A tool-rental firm wants a three-axis desktop CNC mill to hire out to schools, small workshops and hobbyists. It will cut wood, plastics and light aluminium jobs. It is for dry indoor use, run from the hirer's computer by USB.

Hirers are often beginners. They carry the machine by hand, leave chips in it and run it into its ends of travel. Between hires, the firm's staff must be able to adjust it and change worn parts with hand tools. It should be a middle-priced machine. The firm will take 400 a year.

The firm supplies the router, which has a 24 V relay box in its mains lead. One stop control must cut both the motion and the router, and releasing it must not restart either. With the power off, the router must not sink, and both horizontal axes must still move by hand. For loading, the whole table must be open from above, clear of the router's holder. The machine may be screwed to the bench. Electrical equipment follows EN 60204-1.

| Need | Target or limit |
|---|---|
| Area cut, left-right x front-back | at least 100 x 130 mm |
| Vertical travel | at least 70 mm |
| Height of work with its waste board | at least 65 mm |
| Router bodies held | 65, 69 and 71 mm diameter |
| Load on table; router | 2 kg; 2 kg |
| Speed, horizontal; vertical | 40 mm/s; 25 mm/s |
| Cutting force, any direction | 150 N |
| Position step at the work | at most 0.05 mm |
| Width x depth x height, leads aside | at most 450 x 600 x 600 mm |
| Mass without router | at most 12 kg |
| Supply | 230 V; 200 W for motion and control |
| Knocks in transport | 10 g |

# The design

**What the cutter asks of the machine**

The hardest case is 150 N at the cutter while the vertical axis also lifts the router. With a 2 kg router and a head of about 0.6 kg, that axis needs 150 + 26 = 176 N. The other hard case is misuse: a hirer drives an axis into its stop and the motor stalls there. Every piece in the drive must survive that.

**Move the work, or move the router?**

A bridge over a fixed table would carry the router on three stacked axes and need a second guided side to keep it from racking. I move the table in X and Y instead, and the router only vertically, on a fixed column.

The depth follows from this. The table is 125 mm square. A Y stroke just long enough for cutting would leave it under the router's holder, so I give Y 195 mm. At the front end the table clears the holder by 19 mm, even with the largest router fitted. Carriage 125, stroke 195, bracket 21 and column 40 make 381 mm, so the Y beam is 390. With end plates, knob and motor the machine is 534 mm deep.

**Reaching 130 mm into the work**

The distance from cutter to column limits the depth of work that can be cut all over. With the Z beam straight on the column it would be 41.5 + 6 + 60 = 107.5 mm, which is too little. Two arms of 40 x 20 profile bring the Z beam forward by 40 mm and make it 147.5. Each arm has two bolts through to the column, plus plates at its side and top.

The table top is 97 mm above the bench and the lowest face of the Z actuator is at 173, so 76 mm of work and waste board passes beneath. In the last 6 mm before the column, the arms' side plates come down to 167 and leave 70.

**A frame that is also the guide**

Steel tube of 80 x 40 x 3 weighs about 5.4 kg/m. The 1.14 m of main beams would come to 6 kg, half the mass limit, before any guides. Aluminium 6063 channel, 80 x 40, carries its own V slots, so wheels run directly on it. Profile rails would be stiffer, but they need machined seats and are dear to replace after a knock.

X and Y each run on four polycarbonate wheels of 23.9 mm in the outside slots. The Y wheels have it worst, 143 mm below the top of the tallest work. Of a push down at the rear end of the cut, 83.5 mm behind the middle, 0.67 falls on one wheel, and of a level push either way 0.71. In the worst slanting direction that makes 150 x √(0.67² + 0.71² + 0.71²) = 181 N along its axle.

On Z, outside wheels would take the slots that hold the handles. Eight wheels of 15.2 mm run inside the channel instead. The cutter tip, 167 mm below the middle of the plate, puts 25 N m on them. Over row groups 117.5 mm apart, that is 53 N a wheel in a front-to-back cut, plus 19 N direct. A sideways cut is harder on them: it acts 77.5 mm in front of the wheels, whose two tracks are 28.3 mm apart, and puts 150 x 77.5 / (4 x 28.3) = 103 N along each axle. Eccentric axles on one side set the preload.

The brackets that screw the Y beam to the bench are 122 mm apart over their outer edges. On them alone, less than 102 x 61 / 163 = 38 N pressed on the end of the X motor would tip a loose machine, as that motor already draws the weight to its side. It should be screwed down, but a hirer may not do so. A 20 x 12 bar across each end of the Y beam therefore reaches out to both ends of the X actuator, 61 + 163 = 224 mm left of the middle and 394 - 224 = 170 mm right of it, so a press down on either end falls between the feet. Two screws 47 mm apart hold each bar, the nearer one 200 mm from its long end. Even if one bar took 100 N at that tip, it would bend by only 100 x 200² x (200 + 47) / (3 x 69,000 x 8,000) = 0.6 mm. The two add 0.5 kg.

**One drive, three times**

A belt on a 20-tooth, 2 mm pulley moves 40 mm a turn. That is 0.2 mm a motor step, and the router would sink with the power off. A 2 mm lead screw would have to turn at 1,200 rpm for 40 mm/s, where a stepper has little torque left. A four-start Tr8 screw of 8 mm lead needs 300 rpm and gives 8 / 200 = 0.04 mm a step.

Taking 39% efficiency with a preloaded nut, 176 N needs 176 x 0.008 / (2π x 0.39) = 0.57 N m. A small 42 mm stepper of about 0.45 N m falls short. A NEMA 23 motor holds 1.24 N m and should keep about 0.65 N m at 300 rpm, which is 200 N of thrust. At stall it pushes 380 N. The Y screw, 5.8 mm at its root, buckles at π² x 193,000 x 55.5 / 390² = 695 N, so it does not buckle against the stop. The collars' set screws must hold the 380 N by friction, which is to be tested.

Collars inside the end plates pass the thrust to one thrust ball bearing at each end, one for each direction. The 380 N of a stall is more than a bearing as thin as the 688 is meant to take endways, so the 688 only centres the screw. At 5 mm thick each, the two sit in opposite faces of the 12 mm end plate with a 2 mm wall between them, so they take nothing from the vertical travel. The acetal nut has a threaded tongue that a set screw bends to take up wear. Knobs on the X and Y screws move the table by hand.

With the power off, the head and router put at most 26 x 0.008 / 2π = 0.03 N m on the Z screw. The motor's detent torque is about 0.04 N m, and friction helps.

**Holding three sizes of router**

A split ring sized for one body would need inserts that hirers lose. The clamp has a 71.3 mm bore and a front bar that closes it to 64 mm, so two M5 screws cover all three routers. A third screw through the rear wall takes the plunge force off the two angles.

**Power, chips and the stop**

A vented supply would draw in chips, so I use a sealed 24 V, 8.3 A unit on the back of the column. The board sits in a closed sheet case on the back of the Z beam, with its cables entering from below and a USB socket in its side. A gap pad takes about 7 W from the drivers into the beam: 0.00334 / (3 x 0.056 x 0.016) = 1.24 K/W, a rise of 9 K across the pad alone.

A pendant carries a latching stop and a flush start button. A self-holding relay feeds the motors and the outlet for the router's relay, so releasing the stop starts nothing. Anodising insulates the supply's straps, so a wire earths the column. Only the X motor travels, and its cable has a loop for the full Y stroke.

**Making 400 a year**

Beams and arms are sawn from extrusion and tapped in their cores. The foot bars are sawn from 20 x 12 flat bar and drilled. Carriage plates, end plates and clamp are milled from 6061 plate, which suits this volume and keeps bearing seats true. Wheels, spacers and knobs are turned. Joining plates and the case are laser cut, from flat patterns that need no tools. Only the corner brackets (2,400 a year) and the glass-filled nylon handles (800) get a die or mould of their own. Motors, screws, bearings, couplings and the electrics, apart from the controller board, are bought.

**Assembly and repair**

T-nuts go into the slots before the ends are closed. Each carriage is rolled on and adjusted, then come screw, end plates and motor. The rear foot bar rides on the Y motor's screws, and the front one has two of its own. X goes on the Y carriage and the column on the Y beam, then arms, Z actuator, clamp and electrics. X and Y wheels are adjusted in place with an 8 mm spanner. The Z eccentrics and nut adjuster are hidden in the channel and must be set on the bench.

**Check against the brief**

- Area cut: met, 118 x 147 mm against 100 x 130, or 144 mm deep with a 65 mm router. The cutter stops 7 mm short of the table's right edge, and work deeper than the 125 mm table overhangs its rear edge.
- Vertical travel: met, 88 mm against 70. Work height: met, at least 70 mm against 65.
- Router bodies: met, 64 to 71.3 mm, which leaves 1 mm of squeeze on a 65 mm body. Closing to 64.8 mm would leave only 0.2 mm, and a body slightly under size could slip with the cutter running.
- Loads of 2 kg each: to be tested, with the wheels.
- Speeds and 150 N: to be tested. Motor torque at speed, screw efficiency and frame stiffness are estimates, and the closely spaced Z wheels are the weak point in a sideways cut. An MR105 bearing is rated at about 170 N static and should take at most half of that endways, so 103 N calls for larger bearings or wider tracks.
- Position step: met, 0.04 mm against 0.05. There is no position feedback, so a stalled motor loses its place.
- Size: met, 394 x 534 x 541 mm against 450 x 600 x 600. Mass: 10.9 kg by estimate against 12, not shown until a machine is weighed.
- Supply: met, 24 x 8.3 = 199 W, nominally 200.
- Loading: met, 19 mm clear of the holder. Hand movement: met, as the detent asks 0.04 / 0.02 = 2 N at a knob's rim, plus friction. Router holding with power off: to be tested, as there is no brake.
- Stop function and EN 60204-1: to be tested. A welded contact in the one relay would defeat the stop, so the need for a second must be worked out.
- Knocks of 10 g: to be tested. Each 0.72 kg motor hangs on two spacers, because the end plate is too low for the upper bolts. A knock puts 70 N x 67 mm = 4.7 N m on them.
- Carrying: 12.9 x 9.81 / 2 = 63 N a handle with the router in; strength and balance are to be worked out.
- Adjustment and repair with hand tools: met on X and Y, by hexagon keys and an 8 mm spanner. Open on Z: the firm must say if taking the carriage off will do, or the adjusters must move within reach.
- Price: not costed.

Other weak spots remain. Screws and tracks are open to chips and need brushing after each hire; they need wipers or covers, which aren't in the model yet. There are no limit switches, only solid stops and a spare input. The upper Z stop is two T-nuts locked in their slots by friction, and its hold against a stalled motor is to be tested.

design.py (build123d, millimetres) builds the pieces and their assembly, and ends with product, the parts list, where each made piece names the folder of its shop programs. Its other words: bodies: what moves as one, the first standing still; joins: how the copies of a body hold; joints: a tree, each at 0 in the pose drawn; flexible: thin and springy; stops: copies that meet at the end of a range; couples: gears, screws, belts and cables; cables: drawn only; order: each copy with the way it comes from, and how far; show: about six seconds of the product at work; yearly: how many are made in a year; spec: the ratings, loads, sizes and flows of such a product; drives: what moves each axis; tools: tool points with their payload. Part 1 of 3:

FILE: design.py
"""Three-axis desktop CNC mill: three lead-screw actuators on a frame of V-slot profile.

x runs to the right, y to the rear from the front end of the Y beam, z up from the bench.
"""

import math
from collections import defaultdict

from build123d import *


# ---- V-slot profile, 20 series
PITCH = 20
BEAM_W, BEAM_H = 80, 40
CHANNEL_W, CHANNEL_FLOOR = 40, 20
PROFILE_R = 1.5
V_MOUTH, SLOT_THROAT, SLOT_LIP = 9.2, 6.2, 1.8
SLOT_W, SLOT_SHOULDER, SLOT_DEPTH = 11, 3.3, 6.1
CORE_D, CORE_THREAD = 4.2, 14
SHORT_BEAM = 250
LONG_BEAM = 390
ARM_W, ARM_L = 40, 105
ARM_BOLTS, ARM_BORE_DEPTH = 55, 6.3  # two bolts pass through each arm into the column
RAIL = 30  # the outer slots of a beam from its middle, and the wheel slots above its back
CORES = [(s * x, y) for s in (-1, 1) for x, y in ((10, 10), (RAIL, 10), (RAIL, RAIL))]
ARM_CORES = [(s * PITCH / 2, 0) for s in (-1, 1)]

# ---- Fasteners
M3, M4, M5 = 3, 4, 5
M3_PITCH, M4_PITCH, M5_PITCH = 0.5, 0.7, 0.8
M5_CLEAR = 5.2
HEAD_D, HEAD_H, HEAD_KEY = 9, 1.5, 3
BORE_D, BORE_DEPTH = 9.6, 2  # counterbore of a low head
NUT_AF, NUT_H, JAM_NUT_H = 8, 5, 2.5
TNUT_L, TNUT_W, TNUT_T, TNUT_H, TNUT_FOOT = 15, 9.5, 1.4, 3.6, 5.6
TNUT_BALL, TNUT_BALL_AT = 3, 5.2
SHIM_T = 1
LEAD_IN = 0.3
TAP_ROOM = 3  # drilled beyond a blind thread

# ---- Lead screw Tr8x8(P2) and its bearings
SCREW_D, SCREW_ROOT, SCREW_PITCH, SCREW_STARTS = 8, 5.8, 2, 4
SCREW_LEAD = SCREW_PITCH * SCREW_STARTS
NUT_MINOR, NUT_MAJOR, THREAD_GROOVE, THREAD_ANGLE = 6.1, 8.5, 0.7, 30  # ISO 2904 trapezoidal form
SCREW_H = 31.5  # above the back of the beam
SCREW_OUT = 13  # past the end plate, into the coupling
SCREW_L = {"X": SHORT_BEAM + 60, "Y": LONG_BEAM + 60, "Z": SHORT_BEAM + 36}  # Z ends inside its lower plate, clear of the work
BEARING_688 = (8, 16, 5, 10.6)  # bore, outside, width, inner ring
BEARING_625 = (5, 16, 5, 8.5)
BEARING_105 = (5, 10, 4, 6.6)
THRUST = (8, 16, 5)  # F8-16M: bore, outside, height
THRUST_WASHER, THRUST_BALL, THRUST_SEAT = 1.6, 1.2, 16.5  # the shaft washer turns freely in the seat
COLLAR_D, COLLAR_L = 14, 7
COLLAR_SETS = (-45, 45)  # two M3, as the wall is too thin for M4

# ---- End plate
END_H, END_T = 50, 12
END_SCREWS = [(s * x, y) for s in (-1, 1) for x, y in ((10, 10), (RAIL, RAIL))]
END_BORE = 11  # clears the inner ring of the 688, and leaves a wall behind the balls of the thrust bearing
EDGE_HOLES, EDGE_THREAD, EDGE_DRILL = 20, 7, 10

# ---- Motor, NEMA 23
MOTOR_W, MOTOR_L, MOTOR_BOLTS, MOTOR_PILOT, PILOT_H = 56.4, 54, 47.14, 38.1, 1.6
FLANGE_T, FRONT_CAP, STACK_L, MOTOR_FLAT = 5, 10, 32, 36
SEAM_PITCH, SEAM_W, SEAM_DEPTH = 2, 0.5, 0.2
SHAFT_D, SHAFT_L, SHAFT_FLAT = 6.35, 21, 0.5
STATOR_BORE, YOKE_D, POLES, POLE_W, AIR_GAP = 30, 44, 8, 5.5, 0.1
ROTOR_HALF, ROTOR_TEETH = 14.5, 50
MOTOR_BEARING = (8, 22, 7)  # 608
MOTOR_BEARINGS_AT = (-8.5, -51)
TIE_SCREWS = [(24, 13), (-13, 24), (-24, -13), (13, -24)]
TIE_SEAT, TIE_L = 3, 50
LEAD_AT, GROMMET_H = -46, 1.5
MOTOR_GAP = 40
MOTOR_HOLES = [(s * MOTOR_BOLTS / 2, SCREW_H - MOTOR_BOLTS / 2) for s in (-1, 1)]
COUPLING_D, COUPLING_L, COUPLING_GAP, COUPLING_SET = 20, 25, 3, 4

# ---- Knob
KNOB_D, KNOB_T, KNOB_L, HUB_D, KNOB_EDGE, KNOB_GAP = 40, 8, 25, 19, 1.5, 1
KNOB_HOLE, KNOB_CIRCLE, KNOB_SET, HUB_R = 3, 30, 7, 0.5

# ---- Wheels: diameter, width, tread, bearing
LARGE_WHEEL = (23.9, 10.2, 5.9, BEARING_625)
SMALL_WHEEL = (15.2, 8.8, 5.8, BEARING_105)
WHEEL_PRESS = 0.005  # of the bearing's diameter; the rib between the outer rings holds the tyre axially
WHEEL_PRELOAD = 0.05  # by which the eccentrics press each tyre into its slot
SPACER_D = 9.525
WHEEL_SPACER, NUT_SPACER, SPACER_EDGE = 6, 4, 0.2
ECC_AF = 7.9  # for an 8 mm spanner
ECC_FLANGE, ECC_FLANGE_T = 11.112, 1
ECC_HOLE, ECC_SPIGOT, ECC_SPIGOT_L, ECC_BORE, ECC_BORE_D = 7.2, 7.14, 2.5, 5.1, 12
ECC_EDGE = 0.15
ECC_THROW = 0.7  # 0.8 would leave the spigot a skin


def wheel_offset(wheel):
    """From the face of a profile to the axle, when both flanks lie in the 90 degree V."""
    diameter, _, tread, _ = wheel
    return diameter / 2 - (V_MOUTH - tread) / 2 - WHEEL_PRELOAD


def plate_level(wheel):
    """Underside of a carriage plate above the back of its beam."""
    return RAIL + SHIM_T / 2 + wheel[3][2] + SHIM_T + WHEEL_SPACER


# ---- Carriage plates: x across the beam, y along it
PLATE_T, POCKET_DEPTH, POCKET_R = 6, 2, 4
NUT_SCREWS = 20
TABLE, TABLE_R, TABLE_POCKET = 125, 8, (32, 32)
TABLE_TRACK = BEAM_W / 2 + wheel_offset(LARGE_WHEEL)
TABLE_AXLES, TABLE_NUT = 50, 10
ANGLE_AT = 30


def tan(degrees):
    return math.tan(math.radians(degrees))


def mirrored(*points):
    """The points and their images in both axes."""
    return sorted({(sx * x, sy * y) for x, y in points for sx in (-1, 1) for sy in (-1, 1)})


TABLE_HOLES = mirrored((0, 30), (10, 30), (30, 30), (40, 32), (50, 30), (40, 10), (30, 0))
TABLE_POCKET_HOLES = mirrored((0, 0), (NUT_SCREWS / 2, TABLE_NUT))
TABLE_TAPPED = mirrored((ANGLE_AT, TABLE_AXLES))
TABLE_BORED = mirrored((10, TABLE_AXLES)) + [(-TABLE_TRACK, y) for y in (-TABLE_AXLES, 0, TABLE_AXLES)]
TABLE_ECCENTRIC = [(TABLE_TRACK, y) for y in (-TABLE_AXLES, 0, TABLE_AXLES)]

Z_PLATE, Z_PLATE_R, Z_POCKET = (78, 153), 3, (30, 41)
Z_TRACK = CHANNEL_W / 2 - wheel_offset(SMALL_WHEEL)
Z_ROWS = [8.75 + PITCH * k for k in range(4)]
Z_AXLES = [s * y for s in (-1, 1) for y in Z_ROWS[2:]]  # the lowest row is behind the clamp
Z_NUT = 15
Z_HOLES = mirrored((ANGLE_AT, Z_ROWS[0]), (ANGLE_AT, Z_ROWS[1]), (ANGLE_AT, Z_ROWS[3]), (9, Z_ROWS[1]), (0, Z_ROWS[2]))
Z_POCKET_HOLES = mirrored((0, 0), (0, Z_NUT), (NUT_SCREWS / 2, 0), (NUT_SCREWS / 2, Z_NUT))
Z_TAPPED = mirrored((ANGLE_AT, Z_ROWS[2]), (0, Z_ROWS[3]), (20.5, 20), (20.5, Z_ROWS[1] + 10), (20.5, Z_ROWS[2] + 10))
Z_BORED = [(-Z_TRACK, y) for y in Z_AXLES]
Z_ECCENTRIC = [(Z_TRACK, y) for y in Z_AXLES]

# ---- Anti-backlash nut block; y = 0 at its screws, z = 0 on the lead screw
BLOCK_W, BLOCK_L, BLOCK_T, BLOCK_BACK, BLOCK_R = 34, 33, 12, 8, 2
SLIT_AT, SLIT_W, SLIT_END = 12.5, 5, -9
ADJUSTER_AT, ADJUSTER_L = 11, 20
NUT_POCKET_AF, NUT_POCKET_DEPTH, NUT_POCKET_R = 8.2, 7, 1.3

# ---- Router clamp; y = 0 on the Z plate
CLAMP_W, CLAMP_T, CLAMP_L = 90, 20, 90
CLAMP_AXIS = 60  # brings the cutter over the table's front edge
CLAMP_BORE, CLAMP_PINCH = 71.3, 7.3  # closes to 64, for router bodies of 65, 69 and 71
CLAMP_MOUTH, CLAMP_R = 53, 1.5
BAR_T, BAR_SCREWS, BAR_THREAD, BAR_DRILL, SADDLE_W, SADDLE_R = 12, 74, 16.2, 18, 45, 3.5
BAR_PANEL, PANEL_DEPTH, PANEL_R = (54, 12), 0.8, 2
CLAMP_THREAD = 10
CLAMP_BACK = 9  # under the head of the screw through the rear wall, which takes the plunge force off the angles

# ---- Brackets and plates of the frame
ANGLE_LEG, ANGLE_W, ANGLE_T, ANGLE_HOLE, ANGLE_BORE = 20, 20, 3, 5.5, 9.525
CORNER_LEG, CORNER_W, CORNER_T, CORNER_WEB, CORNER_R = 21, 20, 3, 2, 1
CORNER_LIP = 4  # square ends of the webs; those at the column stop the Y carriage
CORNER_DRAFT, CORNER_CORE_DRAFT = 1.5, 3
JOIN_T, JOIN_MARGIN, JOIN_R = 4.76, 9, 2
SHEET_T, SHEET_R = 2.66, 2.66  # thickness and inside radius of the bent brackets

# ---- Handle; z = 0 on the beam
HANDLE_L, HANDLE_W, HANDLE_H, HANDLE_HEEL = 106, 19, 36, 11
GRIP_L, GRIP_T, HANDLE_SCREWS, HANDLE_WALL, HANDLE_FLOOR = 72, 6, 90, 2.7, 3
HANDLE_DRAFT, HANDLE_SHUT, HANDLE_R, HANDLE_INSIDE_R = 1, 2, 1.5, 0.7

# ---- Sealed supply on the back of the column, in the usual 200 W IP67 case
SUPPLY, SUPPLY_Z = (63, 35.5, 199), 186
SUPPLY_FIX, EAR_L, EAR_T, EAR_HOLE = (45.8, 190), 10, 1.2, 4.5
SUPPLY_END = SUPPLY[2] / 2 - EAR_L
GLAND_AT, GLAND_D, GLAND_L, EARTH_STUD, EARTH_THREAD = (-13, 19), 12, 6, (17, 29), 9
STRAP_BACK, STRAP_FLANGE = 14, 25  # from the column's slot to the flange, and the flange's reach behind the column
STRAP_NUT = (BEAM_W - SUPPLY_FIX[0]) / 2
CLINCH = (5.4, 0.9, 7.9, 2)  # shank, its length, body, its height
INLET, INLET_AT = (31, 55, 23), (-95, 570)

# ---- Stop and start pendant, a two-button control station
PENDANT, PENDANT_Y, PENDANT_SEAM, PENDANT_SCREWS = (68, 106, 53), 565, 30, (54, 92)
PENDANT_GLAND, PENDANT_GLAND_Z, BUTTON_PITCH = (20, 18), 16, 42
BEZEL_D, BEZEL_H, STEM_D, STOP_STROKE, MUSHROOM_D = 29, 12, 16, 4, 40

# ---- Controller, in a closed case on the back of the Z beam; z = 0 on the beam, y up
CASE_W, CASE_L, CASE_Z, CASE_GAP = 75, 123, 389, 0.2
CASE_SCREWS = [(s * RAIL, y) for s in (-1, 1) for y in (-12, 37)]
STANDOFF_D, STANDOFF_L, PILLAR_AF, PILLAR_L, PILLAR_STUD, PILLAR_THREAD = 4.2, 6, 5.5, 40, 6, 8
BOARD, BOARD_T, BOARD_R, BOARD_HOLE = (72, 120), 1.6, 3, 3.2
BOARD_SCREWS = mirrored((31, 51))
CASE_H = STANDOFF_L + BOARD_T + PILLAR_L
COVER_T, COVER_R, COVER_HOLE, COVER_SKIRT = 1.21, 1.5, 3.6, CASE_H - 0.5
USB_AT, USB_WINDOW, USB_SCREWS = (25, 33), (13, 12), 29  # panel socket in the cover's side, for a USB 2.0 B plug
USB_BODY, USB_EARS = (20, 14, 34), (39, 6)
MODULE_USB = (-11, 37, 4)  # mouth of the controller module's own socket, which looks toward -x
NOTCH_W, NOTCH_DEPTH, SEAL = 52, 7.5, (60, 11, 3)
JACK_AT, JACK_D, JACK_HOLE, JACK_DEPTH = (-10, 30), 8, 8.2, 13  # outlet for the coil of the router's relay
VH_PITCH, VH_PIN, VH_HOLE, VH_BASE, VH_MATED, PLUG_OFFSET = 3.96, 1.14, 1.7, 3.2, 16.5, 1.2  # JST VH
DRIVER_ROW, POWER_ROW = -42, -3
SOCKETS = {"supply": (2, 10, POWER_ROW), "stop": (3, -10, POWER_ROW), "X": (4, 20, DRIVER_ROW), "Y": (4, 0, DRIVER_ROW), "Z": (4, -20, DRIVER_ROW),
           "relay": (3, -27, POWER_ROW)}  # pins, x, y
SOCKET_KINDS = {2: "Power", 3: "Control", 4: "Motor"}
DRIVER_AT = 14  # from its motor's socket
PAD = (56, 16, 4)  # leads the drivers' heat into the case and the Z beam, squeezed to the gap under the board
CABLE_D, POWER_D, MAINS_D, RELAY_D, USB_D, WIRE_D, EARTH_D = 5, 6, 7, 3, 3, 1.4, 2.8
ENTRIES = {"X": CABLE_D, "supply": POWER_D, "Y": CABLE_D, "stop": CABLE_D, "Z": CABLE_D}  # each enters the case in line with its socket
LUG_D, LUG_T, LUG_L, LUG_BARREL = 9.5, 0.8, 17, 4.5
TIE_W, TIE_T, TIE_AT = 2.5, 0.9, 24
CLIP_W, CLIP_T, CLIP_REACH = 10, 1, 8.5

X_SHIFT = 7  # the X beam is set to the right, against the weight of its motor
SADDLE_Y, Z_BEAM_Z, HEAD_Z, HANDLE_Z = 202, 185, 264, 259
FEET_Y = (12, 310)
FOOT_H, FOOT_T = 20, 12
FOOT_X = (X_SHIFT - SHORT_BEAM / 2 - END_T - MOTOR_GAP - MOTOR_L, X_SHIFT + SHORT_BEAM / 2 + END_T + KNOB_GAP + KNOB_L)  # both ends of the X actuator
Y_TRAVEL = 195  # from the front end plate to the brackets at the foot of the column
SADDLE_TOP = plate_level(LARGE_WHEEL) + PLATE_T
COLUMN_FRONT = TABLE + Y_TRAVEL + CORNER_LEG
COLUMN_BACK, COLUMN_TOP = COLUMN_FRONT + BEAM_H, BEAM_H + SHORT_BEAM
CLAMP_Z = HEAD_Z - Z_ROWS[2] - PITCH / 2 - CLAMP_T
Z_BACK = COLUMN_FRONT - ARM_W
Z_TOP_STOP = 88  # 4 mm before the top wheels would meet the turning collar
RANGE = {"X": [X_SHIFT + s * (SHORT_BEAM - TABLE) / 2 for s in (-1, 1)],  # 120 of it for work, on stock set X_SHIFT to the left
         "Y": [TABLE / 2 - SADDLE_Y, TABLE / 2 + Y_TRAVEL - SADDLE_Y],  # the rear part takes the whole table under the cutter, the front part brings it out for loading
         "Z": [Z_BEAM_Z - CLAMP_Z, Z_TOP_STOP]}  # 80 of it for work


# ======================================================================== profiles
def slot_points():
    """A V slot whose mouth lies on y = 0 and which goes in toward +y."""
    throat = (V_MOUTH - SLOT_THROAT) / 2
    half = [(V_MOUTH / 2, 0), (SLOT_THROAT / 2, throat), (SLOT_THROAT / 2, SLOT_LIP), (SLOT_W / 2, SLOT_LIP),
            (SLOT_W / 2, SLOT_SHOULDER), (SLOT_W / 2 - SLOT_DEPTH + SLOT_SHOULDER, SLOT_DEPTH)]
    return half + [(-x, y) for x, y in reversed(half)]


def cavity_points(corner=False):
    """The void between two cores that lie along x. At a corner of the channel, the web of the -x core runs on to the +y wall."""
    floor, wall = SLOT_W / 2 - SLOT_DEPTH + SLOT_SHOULDER, PITCH / 2 - SLOT_LIP
    quarter = [(SLOT_DEPTH, floor), (floor, SLOT_DEPTH), (floor, wall)]
    third = [(SLOT_DEPTH + floor - wall, wall), (SLOT_DEPTH, floor)] if corner else quarter[::-1]
    return quarter + [(-x, y) for x, y in third] + [(-x, -y) for x, y in quarter] + [(x, -y) for x, y in quarter[::-1]]


def beam_section():
    """Channel profile 80 x 40, its back on y = 0."""
    with BuildSketch() as half:
        Polygon((0, 0), (BEAM_W / 2, 0), (BEAM_W / 2, BEAM_H), (CHANNEL_W / 2, BEAM_H), (CHANNEL_W / 2, CHANNEL_FLOOR), (0, CHANNEL_FLOOR), align=None)
        fillet([v for v in half.vertices() if v.Y == BEAM_H or v.X == BEAM_W / 2], PROFILE_R)
        mouths = [(10, 0, 0), (RAIL, 0, 0), (BEAM_W / 2, 10, 90), (BEAM_W / 2, RAIL, 90), (RAIL, BEAM_H, 180), (CHANNEL_W / 2, RAIL, -90), (10, CHANNEL_FLOOR, 180)]
        with Locations(*[Location((x, y), turn) for x, y, turn in mouths]):
            Polygon(*slot_points(), align=None, mode=Mode.SUBTRACT)
        with Locations((0, 10)):
            Polygon(*cavity_points(), align=None, mode=Mode.SUBTRACT)
        Polygon(*[(PITCH - x, 10 + y) for x, y in cavity_points(True)[::-1]], align=None, mode=Mode.SUBTRACT)
        Polygon(*[(RAIL - y, PITCH + x) for x, y in cavity_points(True)], align=None, mode=Mode.SUBTRACT)
        mirror(about=Plane.YZ)
        with Locations(*CORES):
            Circle(CORE_D / 2, mode=Mode.SUBTRACT)
    return half.sketch


def arm_section():
    """Profile 40 x 20."""
    with BuildSketch() as section:
        RectangleRounded(ARM_W, PITCH, PROFILE_R)
        mouths = [(x, -s * PITCH / 2, 90 - s * 90) for x, _ in ARM_CORES for s in (-1, 1)] + [(s * ARM_W / 2, 0, s * 90) for s in (-1, 1)]
        with Locations(*[Location((x, y), turn) for x, y, turn in mouths]):
            Polygon(*slot_points(), align=None, mode=Mode.SUBTRACT)
        Polygon(*cavity_points(), align=None, mode=Mode.SUBTRACT)
        with Locations(*ARM_CORES):
            Circle(CORE_D / 2, mode=Mode.SUBTRACT)
    return section.sketch


def beam(length):
    section = beam_section()
    with BuildPart() as part:
        extrude(section, length / 2, dir=(0, 0, 1), both=True)
        for end in (-1, 1):
            with Locations(*[(x, y, end * (length - CORE_THREAD) / 2) for x, y in CORES]):
                Cylinder(M5 / 2, CORE_THREAD, mode=Mode.SUBTRACT)
    return part.part


def make_short_beam():
    """X beam, Z beam and column."""
    return beam(SHORT_BEAM)


def make_long_beam():
    return beam(LONG_BEAM)


def make_arm():
    """The bolt heads lie sunk in the slot on the -x side, behind the Z beam."""
    section = arm_section()
    with BuildPart() as part:
        extrude(section, ARM_L, dir=(0, 0, 1))
        with Locations((0, 0, ARM_L)), Locations(*ARM_CORES):
            Hole(M5 / 2, CORE_THREAD)
        with Locations(*[Plane(at, z_dir=(-1, 0, 0)) for at in arm_bolts()]):
            CounterBoreHole(M5_CLEAR / 2, BORE_D / 2, ARM_BORE_DEPTH)
    return part.part


def arm_bolts():
    return [(-ARM_W / 2, 0, (ARM_L + s * ARM_BOLTS) / 2) for s in (-1, 1)]


def make_foot_bar():
    """Flat bar across an end plate of the Y beam: y up from the bench, x = 0 in the middle of the beam."""
    with BuildPart() as part:
        with Locations((FOOT_X[0], 0, 0)):
            Box(FOOT_X[1] - FOOT_X[0], FOOT_H, FOOT_T, align=(Align.MIN, Align.MIN, Align.MIN))
        chamfer(part.edges(), LEAD_IN)
        with Locations(*[(x, y, FOOT_T) for x, y in MOTOR_HOLES]):
            Hole(M5_CLEAR / 2)
    return part.part


def make_angle():
    """Slice of a solid corner profile, bored down to a floor for each screw; its outer corner lies on the z axis."""
    with BuildPart() as part:
        with BuildSketch():
            Polygon((0, 0), (ANGLE_LEG, 0), (ANGLE_LEG, ANGLE_T), (ANGLE_T, ANGLE_LEG), (0, ANGLE_LEG), align=None)
        extrude(amount=ANGLE_W / 2, both=True)
        with Locations(Plane((PITCH / 2, ANGLE_LEG, 0), z_dir=(0, 1, 0)), Plane((ANGLE_LEG, PITCH / 2, 0), z_dir=(1, 0, 0))):
            CounterBoreHole(ANGLE_HOLE / 2, ANGLE_BORE / 2, ANGLE_LEG - ANGLE_T)
    return part.part


# ======================================================================== milled pieces
def make_end_plate():
    """z = 0 is the face on the beam, y = 0 lies flush with the beam's back."""
    with BuildPart() as part:
        with BuildSketch():
            Rectangle(BEAM_W, END_H, align=(Align.CENTER, Align.MIN))
        extrude(amount=END_T)
        with Locations(Plane((0, SCREW_H, 0), z_dir=(0, 0, -1))):
            CounterBoreHole(END_BORE / 2, THRUST_SEAT / 2, THRUST[2])  # seat of the thrust bearing
        with Locations((0, SCREW_H, END_T)):
            Hole(BEARING_688[1] / 2, BEARING_688[2])  # seat of the 688 bearing
        chamfer([e for e in part.edges().filter_by(GeomType.CIRCLE) if round(e.arc_center.Z, 6) in (0, END_T)], LEAD_IN)
        with Locations(*[(x, y, END_T) for x, y in END_SCREWS]):
            CounterBoreHole(M5_CLEAR / 2, BORE_D / 2, BORE_DEPTH)
        with Locations(*[(x, y, END_T) for x, y in MOTOR_HOLES]):
            Hole(M5 / 2)  # lower pair of the NEMA 23 bolt square
        with Locations(*[Plane((s * EDGE_HOLES / 2, END_H, END_T / 2), z_dir=(0, 1, 0)) for s in (-1, 1)]):
            Hole(M5 / 2, EDGE_THREAD)
            Hole(CORE_D / 2, EDGE_DRILL)
    return part.part


def carriage_plate(size, radius, pocket, holes, tapped, bored, eccentric):
    with BuildPart() as part:
        with BuildSketch():
            RectangleRounded(*size, radius)
        extrude(amount=PLATE_T)
        chamfer(part.faces().sort_by(Axis.Z)[-1].edges() + part.faces().sort_by(Axis.Z)[0].edges(), LEAD_IN)
        with BuildSketch(Plane.XY.offset(PLATE_T)):
            RectangleRounded(*pocket, POCKET_R)
        extrude(amount=-POCKET_DEPTH, mode=Mode.SUBTRACT)
        with Locations((0, 0, PLATE_T)):
            with Locations(*holes):
                Hole(M5_CLEAR / 2)
            with Locations(*tapped):
                Hole(M5 / 2)
            with Locations(*bored):
                CounterBoreHole(M5_CLEAR / 2, BORE_D / 2, BORE_DEPTH)
            with Locations(*eccentric):
                CounterBoreHole(ECC_HOLE / 2, ECC_BORE_D / 2, BORE_DEPTH)
    return part.part


def make_large_plate():
    """The Y carriage and the table."""
    return carriage_plate((TABLE, TABLE), TABLE_R, TABLE_POCKET, TABLE_HOLES + TABLE_POCKET_HOLES, TABLE_TAPPED, TABLE_BORED, TABLE_ECCENTRIC)


def make_z_plate():
    return carriage_plate(Z_PLATE, Z_PLATE_R, Z_POCKET, Z_HOLES + Z_POCKET_HOLES, Z_TAPPED, Z_BORED, Z_ECCENTRIC)


def thread_groove(floor, mouth):
    """One right-hand turn of one start, about z from the +x side, between two radii."""
    wide = THREAD_GROOVE / 2 + abs(mouth - floor) * tan(THREAD_ANGLE / 2)
    with BuildPart() as groove:
        with BuildLine() as path:
            Helix(SCREW_LEAD, SCREW_LEAD, SCREW_D / 2)
        with BuildSketch(Plane.XZ):
            Polygon((floor, -THREAD_GROOVE / 2), (mouth, -wide), (mouth, wide), (floor, THREAD_GROOVE / 2), align=None)
        sweep(path=path.line, is_frenet=True)
    return groove.part


def make_nut_block():
    """The adjuster bends the threaded tongue away from the body, so that the two bear on opposite flanks."""
    groove = thread_groove(NUT_MAJOR / 2, NUT_MINOR / 2 - 0.2).rotate(Axis.X, -90)
    with BuildPart() as part:
        with BuildSketch():
            with Locations((0, BLOCK_L / 2 - BLOCK_BACK)):
                RectangleRounded(BLOCK_W, BLOCK_L, BLOCK_R)
            with Locations((SLIT_END + BLOCK_W / 2, SLIT_AT)):
                SlotCenterToCenter(BLOCK_W, SLIT_W, mode=Mode.SUBTRACT)
            with GridLocations(NUT_SCREWS, 0, 2, 1):
                Circle(M5_CLEAR / 2, mode=Mode.SUBTRACT)
        extrude(amount=BLOCK_T / 2, both=True)
        with BuildSketch(Plane.XY.offset(BLOCK_T / 2)) as pockets:
            with GridLocations(NUT_SCREWS, 0, 2, 1):
                RegularPolygon(NUT_POCKET_AF / 2, 6, major_radius=False, rotation=30)
            fillet(pockets.vertices(), NUT_POCKET_R)
        extrude(amount=-NUT_POCKET_DEPTH, mode=Mode.SUBTRACT)
        with Locations(Plane((0, BLOCK_L - BLOCK_BACK, 0), z_dir=(0, 1, 0))):
            Hole(NUT_MINOR / 2)
        for y in range(-BLOCK_BACK - SCREW_LEAD, BLOCK_L - BLOCK_BACK + SCREW_PITCH, SCREW_PITCH):
            with Locations((0, y, 0)):
                add(groove, mode=Mode.SUBTRACT)
        with Locations(Plane((ADJUSTER_AT, BLOCK_L - BLOCK_BACK, 0), z_dir=(0, 1, 0))):
            Hole(M5 / 2, BLOCK_L - BLOCK_BACK - SLIT_AT)
    return part.part


def make_clamp_body():
    with BuildPart() as part:
        with BuildSketch() as outline:
            Rectangle(CLAMP_W, CLAMP_L, align=(Align.CENTER, Align.MAX))
            fillet(outline.vertices().group_by(Axis.Y)[-1], CLAMP_R)
            with Locations((0, -CLAMP_AXIS)):
                Circle(CLAMP_BORE / 2, mode=Mode.SUBTRACT)
                Rectangle(CLAMP_MOUTH, CLAMP_L, align=(Align.CENTER, Align.MAX), mode=Mode.SUBTRACT)
        extrude(amount=CLAMP_T)
        with Locations(*[(s * ANGLE_AT, -PITCH / 2, CLAMP_T) for s in (-1, 1)]):
            Hole(M5 / 2, CLAMP_THREAD)
            Hole(CORE_D / 2, CLAMP_THREAD + TAP_ROOM)
        with Locations(*[Plane((s * BAR_SCREWS / 2, -CLAMP_L, CLAMP_T / 2), z_dir=(0, -1, 0)) for s in (-1, 1)]):
            Hole(M5 / 2, BAR_THREAD)
            Hole(CORE_D / 2, BAR_DRILL)
        with Locations(Plane((0, -CLAMP_AXIS, CLAMP_T / 2), z_dir=(0, -1, 0))):
            CounterBoreHole(M5_CLEAR / 2, BORE_D / 2, CLAMP_AXIS - CLAMP_BACK, CLAMP_AXIS)
    return part.part


def make_clamp_bar():
    """y = 0 lies on the clamp body. Drawn home, the saddle stands CLAMP_PINCH inside the bore, so it grips the router before the bar seats."""
    centre = CLAMP_L - CLAMP_AXIS + CLAMP_PINCH
    horn = centre - math.sqrt(CLAMP_BORE**2 - SADDLE_W**2) / 2 - 1
    with BuildPart() as part:
        with BuildSketch() as outline:
            Rectangle(CLAMP_W, BAR_T, align=(Align.CENTER, Align.MAX))
            Rectangle(SADDLE_W, horn, align=(Align.CENTER, Align.MIN))
            fillet([v for v in outline.vertices() if abs(v.Y) < 1e-6 and abs(v.X) < CLAMP_W / 2], SADDLE_R)
            fillet(outline.vertices().group_by(Axis.Y)[0], CLAMP_R)
            with Locations((0, centre)):
                Circle(CLAMP_BORE / 2, mode=Mode.SUBTRACT)
        extrude(amount=CLAMP_T)
        front = Plane((0, -BAR_T, CLAMP_T / 2), x_dir=(1, 0, 0), z_dir=(0, -1, 0))
        with BuildSketch(front):
            RectangleRounded(*BAR_PANEL, PANEL_R)
        extrude(amount=-PANEL_DEPTH, mode=Mode.SUBTRACT)
        with Locations(front), GridLocations(BAR_SCREWS, 0, 2, 1):
            CounterBoreHole(M5_CLEAR / 2, BORE_D / 2, BORE_DEPTH)
    return part.part


# ======================================================================== turned pieces
def ring(outside, bore, length, edge=0.0):
    with BuildPart() as part:
        with BuildSketch():
            Circle(outside / 2)
            Circle(bore / 2, mode=Mode.SUBTRACT)
        extrude(amount=length)
        if edge:
            chamfer(part.edges().filter_by(GeomType.CIRCLE), edge)
    return part.part


def make_wheel_spacer():
    return ring(SPACER_D, M5_CLEAR, WHEEL_SPACER, SPACER_EDGE)


def make_nut_spacer():
    return ring(SPACER_D, M5_CLEAR, NUT_SPACER, SPACER_EDGE)


def make_long_spacer():
    return ring(SPACER_D, M5_CLEAR, MOTOR_GAP, SPACER_EDGE)


def make_short_spacer():
    """For the Y motor, where the rear foot bar takes up the rest of the gap."""
    return ring(SPACER_D, M5_CLEAR, MOTOR_GAP - FOOT_T, SPACER_EDGE)


def make_eccentric():
    """The shoulder is at z = 0, the spigot above it; the bore lies ECC_THROW toward +y."""
    with BuildPart() as part:
        with BuildSketch():
            RegularPolygon(ECC_AF / 2, 6, major_radius=False)
        extrude(amount=-WHEEL_SPACER)
        Cylinder(ECC_FLANGE / 2, ECC_FLANGE_T, align=(Align.CENTER, Align.CENTER, Align.MAX))
        Cylinder(ECC_SPIGOT / 2, ECC_SPIGOT_L, align=(Align.CENTER, Align.CENTER, Align.MIN))
        chamfer(part.edges().group_by(Axis.Z)[-1], ECC_EDGE)
        with Locations((0, ECC_THROW, ECC_SPIGOT_L)):
            Hole(ECC_BORE / 2)
    return part.part


def wheel_half(wheel):
    """(radius, z) from the edge of the tread round to the edge of the rib that parts the two bearings."""
    diameter, width, tread, (_, outside, _, _) = wheel
    seat = outside * (1 - WHEEL_PRESS) / 2
    return [(diameter / 2, tread / 2), (diameter / 2 - (width - tread) / 2, width / 2), (seat + 0.2, width / 2),
            (seat, width / 2 - 0.2), (seat, SHIM_T / 2), (outside / 2 - 0.75, SHIM_T / 2)]


def wheel(sizes):
    half = wheel_half(sizes)
    with BuildPart() as part:
        with BuildSketch(Plane.XZ):
            Polygon(*half, *[(r, -z) for r, z in reversed(half)], align=None)
        revolve(axis=Axis.Z)
    return part.part


def make_large_wheel():
    return wheel(LARGE_WHEEL)


def make_small_wheel():
    return wheel(SMALL_WHEEL)


def make_lock_collar():
    with BuildPart() as part:
        with BuildSketch():
            Circle(COLLAR_D / 2)
            Circle(SCREW_D / 2, mode=Mode.SUBTRACT)
        extrude(amount=COLLAR_L)
        chamfer(part.edges().filter_by(GeomType.CIRCLE), LEAD_IN)
        with Locations(*[Rot(0, 0, angle) for angle in COLLAR_SETS]), Locations(Plane((0, COLLAR_D / 2, COLLAR_L / 2), z_dir=(0, 1, 0))):
            Hole(M3 / 2, COLLAR_D / 2 - M3 / 2)
    return part.part


def make_knob():
    """The hub stands on z = 0."""
    with BuildPart() as part:
        with BuildSketch(Plane.XZ) as outline:
            Polygon((SCREW_D / 2, 0), (HUB_D / 2, 0), (HUB_D / 2, KNOB_L - KNOB_T), (KNOB_D / 2, KNOB_L - KNOB_T), (KNOB_D / 2, KNOB_L), (SCREW_D / 2, KNOB_L), align=None)
            fillet(outline.vertices().group_by(Axis.X)[-1], KNOB_EDGE)
            fillet([v for v in outline.vertices() if v.X == HUB_D / 2 and v.Y > 0], HUB_R)
            chamfer([v for v in outline.vertices() if v.Y == 0 or v.X == SCREW_D / 2], LEAD_IN)
        revolve(axis=Axis.Z)
        with Locations((0, 0, KNOB_L)), PolarLocations(KNOB_CIRCLE / 2, 4, start_angle=45):
            Hole(KNOB_HOLE / 2, KNOB_T)
        with Locations(Plane((0, HUB_D / 2, KNOB_SET), z_dir=(0, 1, 0))):
            Hole(M4 / 2, HUB_D / 2)
    return part.part


# ======================================================================== laser-cut and bent pieces
JOIN_HOLES = [(0, 0), (PITCH, 0), (2 * PITCH, 0), (0, PITCH), (0, 2 * PITCH)]
STRIP_HOLES, LINK_HOLES = JOIN_HOLES[:3], JOIN_HOLES[:2]


def flat(corners, holes, thickness):
    with BuildPart() as part:
        with BuildSketch() as outline:
            Polygon(*corners, align=None)
            fillet(outline.vertices(), JOIN_R)
            for x, y, diameter in holes:
                with Locations((x, y)):
                    Circle(diameter / 2, mode=Mode.SUBTRACT)
        extrude(amount=thickness)
    return part.part


def make_joining_plate():
    m, far = JOIN_MARGIN, 2 * PITCH + JOIN_MARGIN
    return flat([(-m, -m), (far, -m), (far, m), (m, far), (-m, far)], [(x, y, M5_CLEAR) for x, y in JOIN_HOLES], JOIN_T)


def strip(holes):
    m, far = JOIN_MARGIN, holes[-1][0] + JOIN_MARGIN
    return flat([(-m, -m), (far, -m), (far, m), (-m, m)], [(x, y, M5_CLEAR) for x, y in holes], JOIN_T)


def make_joining_strip():
    return strip(STRIP_HOLES)


def make_joining_link():
    return strip(LINK_HOLES)


def bent_section(plane, inside, outside, radius, thickness):
    """A strip of sheet between two polylines, with that inside radius in its bends."""
    with BuildSketch(plane) as section:
        Polygon(*inside, *reversed(outside), align=None)
        for corners, r in ((inside, radius), (outside, radius + thickness)):
            fillet([v for v in section.vertices() if any(math.dist((v.X, v.Y), corner) < 1e-6 for corner in corners[1:-1])], r)
    return section.sketch


def make_supply_strap():
    """z = 0 lies on the column's side; the flange turns in behind the column and takes a clinch nut."""
    m, t = JOIN_MARGIN, SHEET_T
    section = bent_section(Plane.XZ, [(-m, 0), (STRAP_BACK, 0), (STRAP_BACK, -STRAP_FLANGE)], [(-m, t), (STRAP_BACK + t, t), (STRAP_BACK + t, -STRAP_FLANGE)], SHEET_R, t)
    with BuildPart() as part:
        extrude(section, m, both=True)
        fillet(part.edges().filter_by(Axis.Z).group_by(Axis.X)[0] + part.edges().filter_by(Axis.X).group_by(Axis.Z)[0], JOIN_R)
        with Locations((0, 0, t)):
            Hole(M5_CLEAR / 2, t)
        with Locations(Plane((STRAP_BACK + t, 0, -STRAP_NUT), z_dir=(1, 0, 0))):
            Hole(CLINCH[0] / 2, t)
    return part.part


def make_controller_case():
    """Back, top and bottom of the case. The cables and the jack are in the bottom wall, where no chips fall."""
    end, t, rim = CASE_L / 2, SHEET_T, CASE_H - CASE_GAP
    section = bent_section(Plane.YZ, [(-end, rim), (-end, t), (end, t), (end, rim)], [(-end - t, rim), (-end - t, 0), (end + t, 0), (end + t, rim)], SHEET_R, t)
    with BuildPart() as part:
        extrude(section, CASE_W / 2, both=True)
        fillet(part.edges().filter_by(Axis.Y).group_by(Axis.Z)[-1], COVER_R)
        with BuildSketch(Plane.XZ.offset(end)):
            with Locations((0, CASE_H)):
                RectangleRounded(NOTCH_W, 2 * NOTCH_DEPTH, JOIN_R)
            with Locations(JACK_AT):
                Circle(JACK_HOLE / 2)
        extrude(amount=t, mode=Mode.SUBTRACT)
        with Locations((0, 0, t)):
            with Locations(*CASE_SCREWS):
                Hole(M5_CLEAR / 2, t)
            with Locations(*BOARD_SCREWS):
                Hole(STANDOFF_D / 2, t)
    return part.part


def make_controller_cover():
    """Front and sides of the case; z = 0 lies on the pillars."""
    side, t, skirt = CASE_W / 2 + CASE_GAP, COVER_T, -COVER_SKIRT
    section = bent_section(Plane.XZ, [(-side, skirt), (-side, 0), (side, 0), (side, skirt)], [(-side - t, skirt), (-side - t, t), (side + t, t), (side + t, skirt)], COVER_R, t)
    with BuildPart() as part:
        extrude(section, CASE_L / 2 + SHEET_T, both=True)
        fillet(part.edges().filter_by(Axis.X).group_by(Axis.Z)[0], JOIN_R)
        with BuildSketch(Plane.YZ.offset(side)):
            with Locations((USB_AT[0], USB_AT[1] - CASE_H)):
                RectangleRounded(*USB_WINDOW, 1)
                with GridLocations(USB_SCREWS, 0, 2, 1):
                    Circle(COVER_HOLE / 2)
        extrude(amount=t, mode=Mode.SUBTRACT)
        with Locations(*[(x, y, t) for x, y in BOARD_SCREWS]):
            Hole(COVER_HOLE / 2, t)
    return part.part


def make_cable_seal():
    """Closes the case's notch round the cables; the cover lies on its edge y = 0 and holds them in."""
    width, height, thickness = SEAL
    with BuildPart() as part:
        with BuildSketch():
            Rectangle(width, height, align=(Align.CENTER, Align.MAX))
            for name, cable in ENTRIES.items():
                with Locations((SOCKETS[name][1], 0)):
                    SlotCenterToCenter(cable, cable, rotation=90, mode=Mode.SUBTRACT)
        extrude(amount=thickness)
    return part.part


# ======================================================================== cast and moulded pieces
CORNER_TIP = CORNER_LEG / math.sqrt(2)
CORNER_TOE = CORNER_T / math.sqrt(2)


def corner_pocket():
    """The hollow between the two webs."""
    tip, toe, core, lean = CORNER_TIP, CORNER_TOE, CORNER_W / 2 - CORNER_WEB, tan(CORNER_CORE_DRAFT)
    with BuildPart() as pocket:
        with BuildSketch(Plane.XZ):
            Polygon((-tip, -2 * toe), (tip, -2 * toe), (0, tip - 2 * toe), align=None)
        extrude(amount=CORNER_W / 2, both=True)
        with BuildSketch(Plane.YZ):
            Polygon((-core - toe * lean, -2 * toe), (core + toe * lean, -2 * toe), (core - (tip + toe) * lean, tip), (-core + (tip + toe) * lean, tip), align=None)
        extrude(amount=tip, both=True, mode=Mode.INTERSECT)
        fillet([e for e in pocket.edges() if e.center().Z > -toe], CORNER_R)
    return pocket.part


def corner_casting():
    """As it lies in the die: the corner points up, and the parting is z = 0."""
    tip, toe, side, pocket = CORNER_TIP, CORNER_LIP / math.sqrt(2), CORNER_W / 2, corner_pocket()
    with BuildPart() as part:
        with BuildSketch(Plane.XZ) as outline:
            Polygon((-tip + toe, -toe), (tip - toe, -toe), (tip, 0), (0, tip), (-tip, 0), align=None)
            fillet(outline.vertices().sort_by(Axis.Y)[-1], CORNER_R)
        extrude(amount=side, both=True)
        with BuildSketch(Plane.YZ):
            half = [(side - 2 * toe * tan(CORNER_DRAFT), -2 * toe), (side, 0), (side - tip * tan(CORNER_DRAFT), tip)]
            Polygon(*half, *[(-y, z) for y, z in reversed(half)], align=None)
        extrude(amount=tip, both=True, mode=Mode.INTERSECT)
        add(pocket, mode=Mode.SUBTRACT)
    return part.part


def corner_holes():
    """The middle of each hole on its outer face, and the way out of that face."""
    run = PITCH / 2 / math.sqrt(2)
    return [(Vector(s * run, 0, CORNER_TIP - run), Vector(s, 0, 1).normalized()) for s in (-1, 1)]


def make_corner_bracket():
    casting = corner_casting()
    with BuildPart() as part:
        add(casting)
        with Locations(*[Plane(at, z_dir=out) for at, out in corner_holes()]):
            Hole(ANGLE_HOLE / 2, CORNER_T + 0.5)
    return part.part


def handle_opening(reach):
    """The room for the fingers, running reach to each side."""
    top = HANDLE_H - GRIP_T
    foot = GRIP_L / 2 + (top + 1) * tan(HANDLE_SHUT)
    with BuildPart() as opening:
        with BuildSketch(Plane.YZ) as outline:
            Polygon((-foot, -1), (foot, -1), (GRIP_L / 2, top), (-GRIP_L / 2, top), align=None)
            fillet(outline.vertices().group_by(Axis.Y)[-1], 2)
        extrude(amount=reach, both=True)
        with BuildSketch(Plane.XY.offset(top)):
            RectangleRounded(HANDLE_W - 2 * HANDLE_WALL - 1, GRIP_L - 2 * HANDLE_WALL, 2)  # the grip is cored out
        extrude(amount=GRIP_T - HANDLE_WALL, taper=HANDLE_SHUT)
        fillet(opening.faces().sort_by(Axis.Z)[-1].edges(), HANDLE_INSIDE_R)
    return opening.part


def make_handle():
    end, side, lean = HANDLE_L / 2, HANDLE_W / 2, tan(HANDLE_DRAFT)
    opening = handle_opening(HANDLE_W)
    with BuildPart() as part:
        with BuildSketch(Plane.YZ) as outline:
            half = [(end, 0), (end - HANDLE_HEEL * lean, HANDLE_HEEL), (GRIP_L / 2 + 0.5, HANDLE_H)]
            Polygon(*half, *[(-y, z) for y, z in reversed(half)], align=None)
            fillet([v for v in outline.vertices() if v.Y > 0], 3)
        extrude(amount=side, both=True)
        with BuildSketch(Plane.XZ):
            Polygon((-side, 0), (side, 0), (side - 2 * HANDLE_H * lean, 2 * HANDLE_H), (-side + 2 * HANDLE_H * lean, 2 * HANDLE_H), align=None)
        extrude(amount=HANDLE_L, both=True, mode=Mode.INTERSECT)
        fillet([e for e in part.edges() if e.center().Z > 1 and abs(e.center().X) > side - 1], HANDLE_R)
        add(opening, mode=Mode.SUBTRACT)
        with BuildSketch(Plane.XY.offset(HANDLE_FLOOR)):
            with GridLocations(0, HANDLE_SCREWS, 1, 2):
                RectangleRounded(HANDLE_W - 2 * HANDLE_WALL - 1, HANDLE_L - HANDLE_SCREWS - 2 * HANDLE_WALL, 1.5)
        extrude(amount=HANDLE_H, taper=-HANDLE_DRAFT, mode=Mode.SUBTRACT)
        fillet(part.edges().filter_by_position(Axis.Z, HANDLE_FLOOR - 0.01, HANDLE_FLOOR + 0.01), HANDLE_INSIDE_R)
        with GridLocations(0, HANDLE_SCREWS, 1, 2):
            Cone(ANGLE_HOLE / 2, ANGLE_HOLE / 2 + HANDLE_FLOOR * lean, HANDLE_FLOOR, align=(Align.CENTER, Align.CENTER, Align.MIN), mode=Mode.SUBTRACT)
    return part.part


def socket_pins(pins):
    return [(VH_PITCH * (k - (pins - 1) / 2), 0) for k in range(pins)]


def make_controller_board():
    with BuildPart() as part:
        with BuildSketch():
            RectangleRounded(*BOARD, BOARD_R)
            with Locations(*BOARD_SCREWS):
                Circle(BOARD_HOLE / 2, mode=Mode.SUBTRACT)
            for pins, x, y in SOCKETS.values():
                with Locations((x, y)), Locations(*socket_pins(pins)):
                    Circle(VH_HOLE / 2, mode=Mode.SUBTRACT)
        extrude(amount=BOARD_T)
    return part.part


# ======================================================================== bought pieces
UP, DOWN = (Align.CENTER, Align.CENTER, Align.MIN), (Align.CENTER, Align.CENTER, Align.MAX)


def headed_screw(d, length, head_d, head_h, key, edge):
    with BuildPart() as part:
        Cylinder(head_d / 2, head_h, align=UP)
        fillet(part.edges().sort_by(Axis.Z)[-1], edge)
        Cylinder(d / 2, length, align=DOWN)
        chamfer(part.edges().sort_by(Axis.Z)[0], 0.12 * d)
        with BuildSketch(Plane.XY.offset(head_h)):
            RegularPolygon(key / 2, 6, major_radius=False)
        extrude(amount=-0.7 * key, mode=Mode.SUBTRACT)
    return part.part


def make_low_head_screw(length):
    return headed_screw(M5, length, HEAD_D, HEAD_H, HEAD_KEY, 0.6)


def make_supply_screw():
    return headed_screw(M4, 6, 7.6, 2.2, 2.5, 1.85)


def make_cover_screw():
    return headed_screw(M3, 6, 5.7, 1.65, 2, 1.4)


def make_clinch_nut():
    shank, shank_l, body, height = CLINCH
    with BuildPart() as part:
        Cylinder(body / 2, height, align=UP)
        Cylinder(shank / 2, shank_l, align=DOWN)
        Hole(M4 / 2)
    return part.part


def make_board_standoff():
    return ring(STANDOFF_D, M3, STANDOFF_L)


def make_cover_pillar():
    """z = 0 bears on the board."""
    with BuildPart() as part:
        with BuildSketch():
            RegularPolygon(PILLAR_AF / 2, 6, major_radius=False)
        extrude(amount=PILLAR_L)
        Cylinder(M3 / 2, PILLAR_STUD, align=DOWN)
        chamfer(part.edges().sort_by(Axis.Z)[0], LEAD_IN)
        with Locations((0, 0, PILLAR_L)):
            Hole(M3 / 2, PILLAR_THREAD)
    return part.part


def make_set_screw(d, length):
    with BuildPart() as part:
        Cylinder(d / 2, length, align=DOWN)
        chamfer(part.edges().sort_by(Axis.Z)[0], 0.12 * d)
        with BuildSketch():
            RegularPolygon(d / 4, 6, major_radius=False)
        extrude(amount=-0.39 * length, mode=Mode.SUBTRACT)
    return part.part


def hexagon_nut(height, corners, collar=0.0):
    with BuildPart() as part:
        Cylinder(corners / 2, height, align=UP)
        chamfer(part.edges().filter_by(GeomType.CIRCLE), 0.45)
        with BuildSketch():
            RegularPolygon(NUT_AF / 2, 6, major_radius=False, rotation=30)
        extrude(amount=height, mode=Mode.INTERSECT)
        if collar:
            with Locations((0, 0, height)):
                Cylinder(NUT_AF / 2 - 0.2, collar, align=UP)
            fillet(part.edges().sort_by(Axis.Z)[-1], 0.8)
        Hole(M5 / 2)
    return part.part


def make_lock_nut():
    return hexagon_nut(NUT_H - 1.5, 9, 1.5)


def make_jam_nut():
    return hexagon_nut(JAM_NUT_H, 9.2)


def make_t_nut():
    """z = 0 bears on the lips of the slot; the sprung ball presses on its floor, so the nut stays where it is put."""
    with BuildPart() as part:
        with BuildSketch(Plane.YZ):
            half = [(TNUT_W / 2, 0), (TNUT_W / 2, -TNUT_T), (TNUT_FOOT / 2, -TNUT_H)]
            Polygon(*half, *[(-y, z) for y, z in reversed(half)], align=None)
        extrude(amount=TNUT_L / 2, both=True)
        with Locations((TNUT_BALL_AT, 0, SLOT_LIP - SLOT_DEPTH + TNUT_BALL / 2)):
            Sphere(TNUT_BALL / 2)
        Hole(M5 / 2)
    return part.part


def make_wheel_shim():
    return ring(8, 5.1, SHIM_T)


def make_thrust_shaft_washer():
    """z = 0 bears on the collar."""
    bore, outside, height = THRUST
    with BuildPart() as part:
        with BuildSketch(Plane.XZ):
            Polygon((bore / 2, 0), (outside / 2, 0), (outside / 2, THRUST_WASHER), (bore / 2, THRUST_WASHER), align=None)
            with Locations(((bore + outside) / 4, height / 2)):
                Circle(THRUST_BALL + 0.02, mode=Mode.SUBTRACT)
        revolve(axis=Axis.Z)
    return part.part


def make_thrust_housing_washer():
    """With the balls; z = 0 is the collar's face, as for the shaft washer."""
    bore, outside, height = THRUST
    inside, under = bore / 2 + 0.2, height - THRUST_WASHER
    with BuildPart() as part:
        with BuildSketch(Plane.XZ):
            Polygon((inside, under), (outside / 2, under), (outside / 2, height), (inside, height), align=None)
            with Locations(((bore + outside) / 4, height / 2)):
                Circle(THRUST_BALL)
        revolve(axis=Axis.Z)
    return part.part


def ball_track(bearing):
    """Radius of the balls' path, and of a ball."""
    bore, outside, _, inner = bearing
    ball = 0.15 * (outside - bore)
    return inner / 2 + 0.65 * ball, ball


def make_inner_ring(bearing):
    bore, _, width, inner = bearing
    path, ball = ball_track(bearing)
    with BuildPart() as part:
        with BuildSketch(Plane.XZ):
            Polygon((bore / 2, 0), (inner / 2, 0), (inner / 2, width), (bore / 2, width), align=None)
            with Locations((path, width / 2)):
                Circle(ball + 0.02, mode=Mode.SUBTRACT)
        revolve(axis=Axis.Z)
    return part.part


def make_outer_ring(bearing):
    _, outside, width, inner = bearing
    path, ball = ball_track(bearing)
    land = outside * 0.43
    half = [(outside / 2, 0.15), (outside / 2 - 0.15, 0), (land, 0), (land, 0.3), (inner / 2 + 0.03, 0.3)]
    with BuildPart() as part:
        with BuildSketch(Plane.XZ):
            Polygon(*half[::-1], *[(r, width - z) for r, z in half], align=None)
            with Locations((path, width / 2)):
                Circle(ball)
        revolve(axis=Axis.Z)
    return part.part


def make_lead_screw(length):
    """A few pitches of the thread, repeated along the rod; the motor's end is at z = 0."""
    groove = thread_groove(SCREW_ROOT / 2, SCREW_D / 2 + 0.2)
    repeat = next(n for n in range(5 * SCREW_PITCH, length, SCREW_PITCH) if length % n == 0)
    with BuildPart() as short:
        Cylinder(SCREW_D / 2, repeat, align=UP, rotation=(0, 0, 50))
        for z in range(-SCREW_LEAD - SCREW_PITCH // 2, repeat + SCREW_PITCH, SCREW_PITCH):
            with Locations((0, 0, z)):
                add(groove, mode=Mode.SUBTRACT)
    low, high = ends = short.faces().filter_by(GeomType.PLANE).sort_by(Axis.Z)
    flanks = [Pos(0, 0, z) * face for z in range(-length, 0, repeat) for face in short.faces() - ends]
    with BuildPart() as part:
        add(Solid(Shell([Pos(0, 0, -length) * low, *flanks, Pos(0, 0, -repeat) * high])), clean=False)
    return part.part


def make_coupling():
    """Helical beam coupling: the lead screw enters at z = 0, the motor shaft at the other end."""
    slit, turns, rise = 0.5, 4, 2
    with BuildPart() as part:
        Cylinder(COUPLING_D / 2, COUPLING_L, align=UP)
        Cylinder(SHAFT_D / 2, COUPLING_L, align=UP, mode=Mode.SUBTRACT)
        Cylinder(SCREW_D / 2, COUPLING_L - 2 * COUPLING_SET, align=UP, mode=Mode.SUBTRACT)
        chamfer(part.edges().group_by(Axis.Z)[0] + part.edges().group_by(Axis.Z)[-1], LEAD_IN)
        for z in (COUPLING_SET, COUPLING_L - COUPLING_SET):
            with Locations(Plane((0, COUPLING_D / 2, z), z_dir=(0, 1, 0)), Plane((COUPLING_D / 2, 0, z), z_dir=(1, 0, 0))):
                Hole(M4 / 2, COUPLING_D / 2)
        start = (COUPLING_L - turns * rise) / 2
        with BuildLine() as path:
            Helix(rise, turns * rise, COUPLING_D / 3, center=(0, 0, start))
        with BuildSketch(Plane.XZ):
            with Locations((COUPLING_D / 3, start)):
                Rectangle(COUPLING_D * 0.4, slit)
        sweep(path=path.line, is_frenet=True, mode=Mode.SUBTRACT)
    return part.part


def motor_outline():
    """The square frame, with its corners sunk for the mounting screws."""
    with BuildSketch() as outline:
        Rectangle(MOTOR_W, MOTOR_W)
        with GridLocations(MOTOR_FLAT + PITCH, MOTOR_FLAT + PITCH, 2, 2):
            RectangleRounded(PITCH, PITCH, 5, mode=Mode.SUBTRACT)
        fillet([v for v in outline.vertices() if max(abs(v.X), abs(v.Y)) > MOTOR_W / 2 - 0.01], 1.5)
        with Locations(*TIE_SCREWS):
            Circle(1.5, mode=Mode.SUBTRACT)
    return outline.sketch


def make_motor_front_cap():
    """z = 0 is the NEMA 23 mounting face."""
    outline = motor_outline()
    with BuildPart() as part:
        extrude(outline, FRONT_CAP, dir=(0, 0, -1))
        chamfer(part.faces().sort_by(Axis.Z)[0].outer_wire().edges(), LEAD_IN)
        with BuildSketch():
            RectangleRounded(MOTOR_W, MOTOR_W, 4)
            with GridLocations(MOTOR_BOLTS, MOTOR_BOLTS, 2, 2):
                Circle(M5_CLEAR / 2, mode=Mode.SUBTRACT)
            with Locations(*TIE_SCREWS):
                Circle(1.5, mode=Mode.SUBTRACT)
        extrude(amount=-FLANGE_T)
        Cylinder(MOTOR_PILOT / 2, PILOT_H, align=UP)
        Hole(MOTOR_BEARING[0] / 2 + 0.5)
        with Locations((0, 0, -FRONT_CAP)):
            Cylinder(MOTOR_BEARING[1] / 2, FRONT_CAP + MOTOR_BEARINGS_AT[0] + MOTOR_BEARING[2], align=UP, mode=Mode.SUBTRACT)
        with BuildSketch(Plane.XY.offset(-FRONT_CAP)):
            Circle(YOKE_D / 2 + 1)
            Circle(MOTOR_BEARING[1] / 2 + 2, mode=Mode.SUBTRACT)
        extrude(amount=5, mode=Mode.SUBTRACT)
    return part.part

def make_motor_stator():
    outline = motor_outline()
    with BuildPart() as part:
        with BuildSketch(Plane.XY.offset(-FRONT_CAP)):
            add(outline)
            Circle(YOKE_D / 2, mode=Mode.SUBTRACT)
            with PolarLocations((STATOR_BORE + YOKE_D) / 4, POLES):
                Rectangle((YOKE_D - STATOR_BORE) / 2 + 1, POLE_W)
            with PolarLocations(STATOR_BORE / 2, POLES):
                Rectangle(3, 9.5)
            Circle(STATOR_BORE / 2, mode=Mode.SUBTRACT)
        extrude(amount=-STACK_L)
        with BuildSketch(*[Plane.XY.offset(-FRONT_CAP - z) for z in range(SEAM_PITCH, STACK_L, SEAM_PITCH)]):
            Rectangle(MOTOR_W + 1, MOTOR_W + 1)
            Rectangle(MOTOR_W - 2 * SEAM_DEPTH, MOTOR_W - 2 * SEAM_DEPTH, mode=Mode.SUBTRACT)
        extrude(amount=SEAM_W / 2, both=True, mode=Mode.SUBTRACT)
    return part.part


def make_motor_winding():
    """Eight coils, and the ring of links that makes them two phases."""
    middle, inner, wire = -FRONT_CAP - STACK_L / 2, STATOR_BORE / 2 + 2, 3.2
    with BuildPart() as part:
        for k in range(POLES):
            out = Vector(1, 0, 0).rotate(Axis.Z, 360 / POLES * k)
            with BuildSketch(Plane(out * inner + Vector(0, 0, middle), x_dir=(0, 0, 1), z_dir=out)):
                RectangleRounded(STACK_L + 2 * wire, POLE_W + 2 * wire, wire)
                Rectangle(STACK_L, POLE_W, mode=Mode.SUBTRACT)
            extrude(amount=4)
        with BuildSketch(Plane.XY.offset(middle - STACK_L / 2 - wire + 1)):
            Circle(inner + 3)
            Circle(inner + 1, mode=Mode.SUBTRACT)
        extrude(amount=-2)
    return part.part


def make_motor_rear_cap():
    outline, top = motor_outline(), -FRONT_CAP - STACK_L
    with BuildPart() as part:
        with BuildSketch(Plane.XY.offset(top)):
            add(outline)
        extrude(amount=-MOTOR_L - top)
        chamfer([e for f in part.faces().filter_by(Axis.Z) for e in f.outer_wire().edges()], LEAD_IN)
        with BuildSketch(Plane.YZ.offset(MOTOR_W / 2)):
            with Locations((0, LEAD_AT)):
                RectangleRounded(11, 5, 1.5)
        extrude(amount=GROMMET_H)
        with Locations((0, 0, top)):
            Hole(MOTOR_BEARING[1] / 2, top - MOTOR_BEARINGS_AT[1])
            Hole(MOTOR_BEARING[0] / 2 + 0.5)
        with BuildSketch(Plane.XY.offset(top)):
            Circle(YOKE_D / 2 + 1)
            Circle(MOTOR_BEARING[1] / 2 + 2, mode=Mode.SUBTRACT)
        extrude(amount=-6, mode=Mode.SUBTRACT)
        with Locations(*[(x, y, -MOTOR_L) for x, y in TIE_SCREWS]):
            Cylinder(3, TIE_SEAT, align=UP, mode=Mode.SUBTRACT)
    return part.part


def make_motor_bearing():
    bore, outside, width = MOTOR_BEARING
    return ring(outside, bore + 0.04, width, LEAD_IN)


def make_motor_tie_screw():
    return headed_screw(3, TIE_L, 5.5, 2.4, 2, 0.8)


def make_motor_rotor():
    """Two toothed halves, half a tooth apart, with the magnet between them; the shaft's flat looks toward +y."""
    radius, middle = STATOR_BORE / 2 - AIR_GAP, -FRONT_CAP - STACK_L / 2
    with BuildPart() as part:
        Cylinder(SHAFT_D / 2, SHAFT_L, align=UP)
        chamfer(part.edges().sort_by(Axis.Z)[-1], LEAD_IN)
        with Locations((0, SHAFT_D / 2 - SHAFT_FLAT, SHAFT_L)):
            Box(SHAFT_D, 1, 15, align=(Align.CENTER, Align.MIN, Align.MAX), mode=Mode.SUBTRACT)
        Cylinder(MOTOR_BEARING[0] / 2, -MOTOR_BEARINGS_AT[1], align=DOWN)
        with Locations((0, 0, (MOTOR_BEARINGS_AT[0] + MOTOR_BEARINGS_AT[1] + MOTOR_BEARING[2]) / 2)):
            Cylinder(5.5, MOTOR_BEARINGS_AT[0] - MOTOR_BEARINGS_AT[1] - MOTOR_BEARING[2])
        with Locations((0, 0, middle)):
            Cylinder(radius - 2, STACK_L - 2 * ROTOR_HALF)
        for end in (-1, 1):
            with BuildSketch(Plane.XY.offset(middle + end * STACK_L / 2)):
                Circle(radius)
                with PolarLocations(radius, ROTOR_TEETH, start_angle=end * 90 / ROTOR_TEETH):
                    Circle(0.55, mode=Mode.SUBTRACT)
            extrude(amount=-end * ROTOR_HALF)
    return part.part


TIE_SPAN = SPACER_D / 2 + CABLE_D / 2 + 0.2
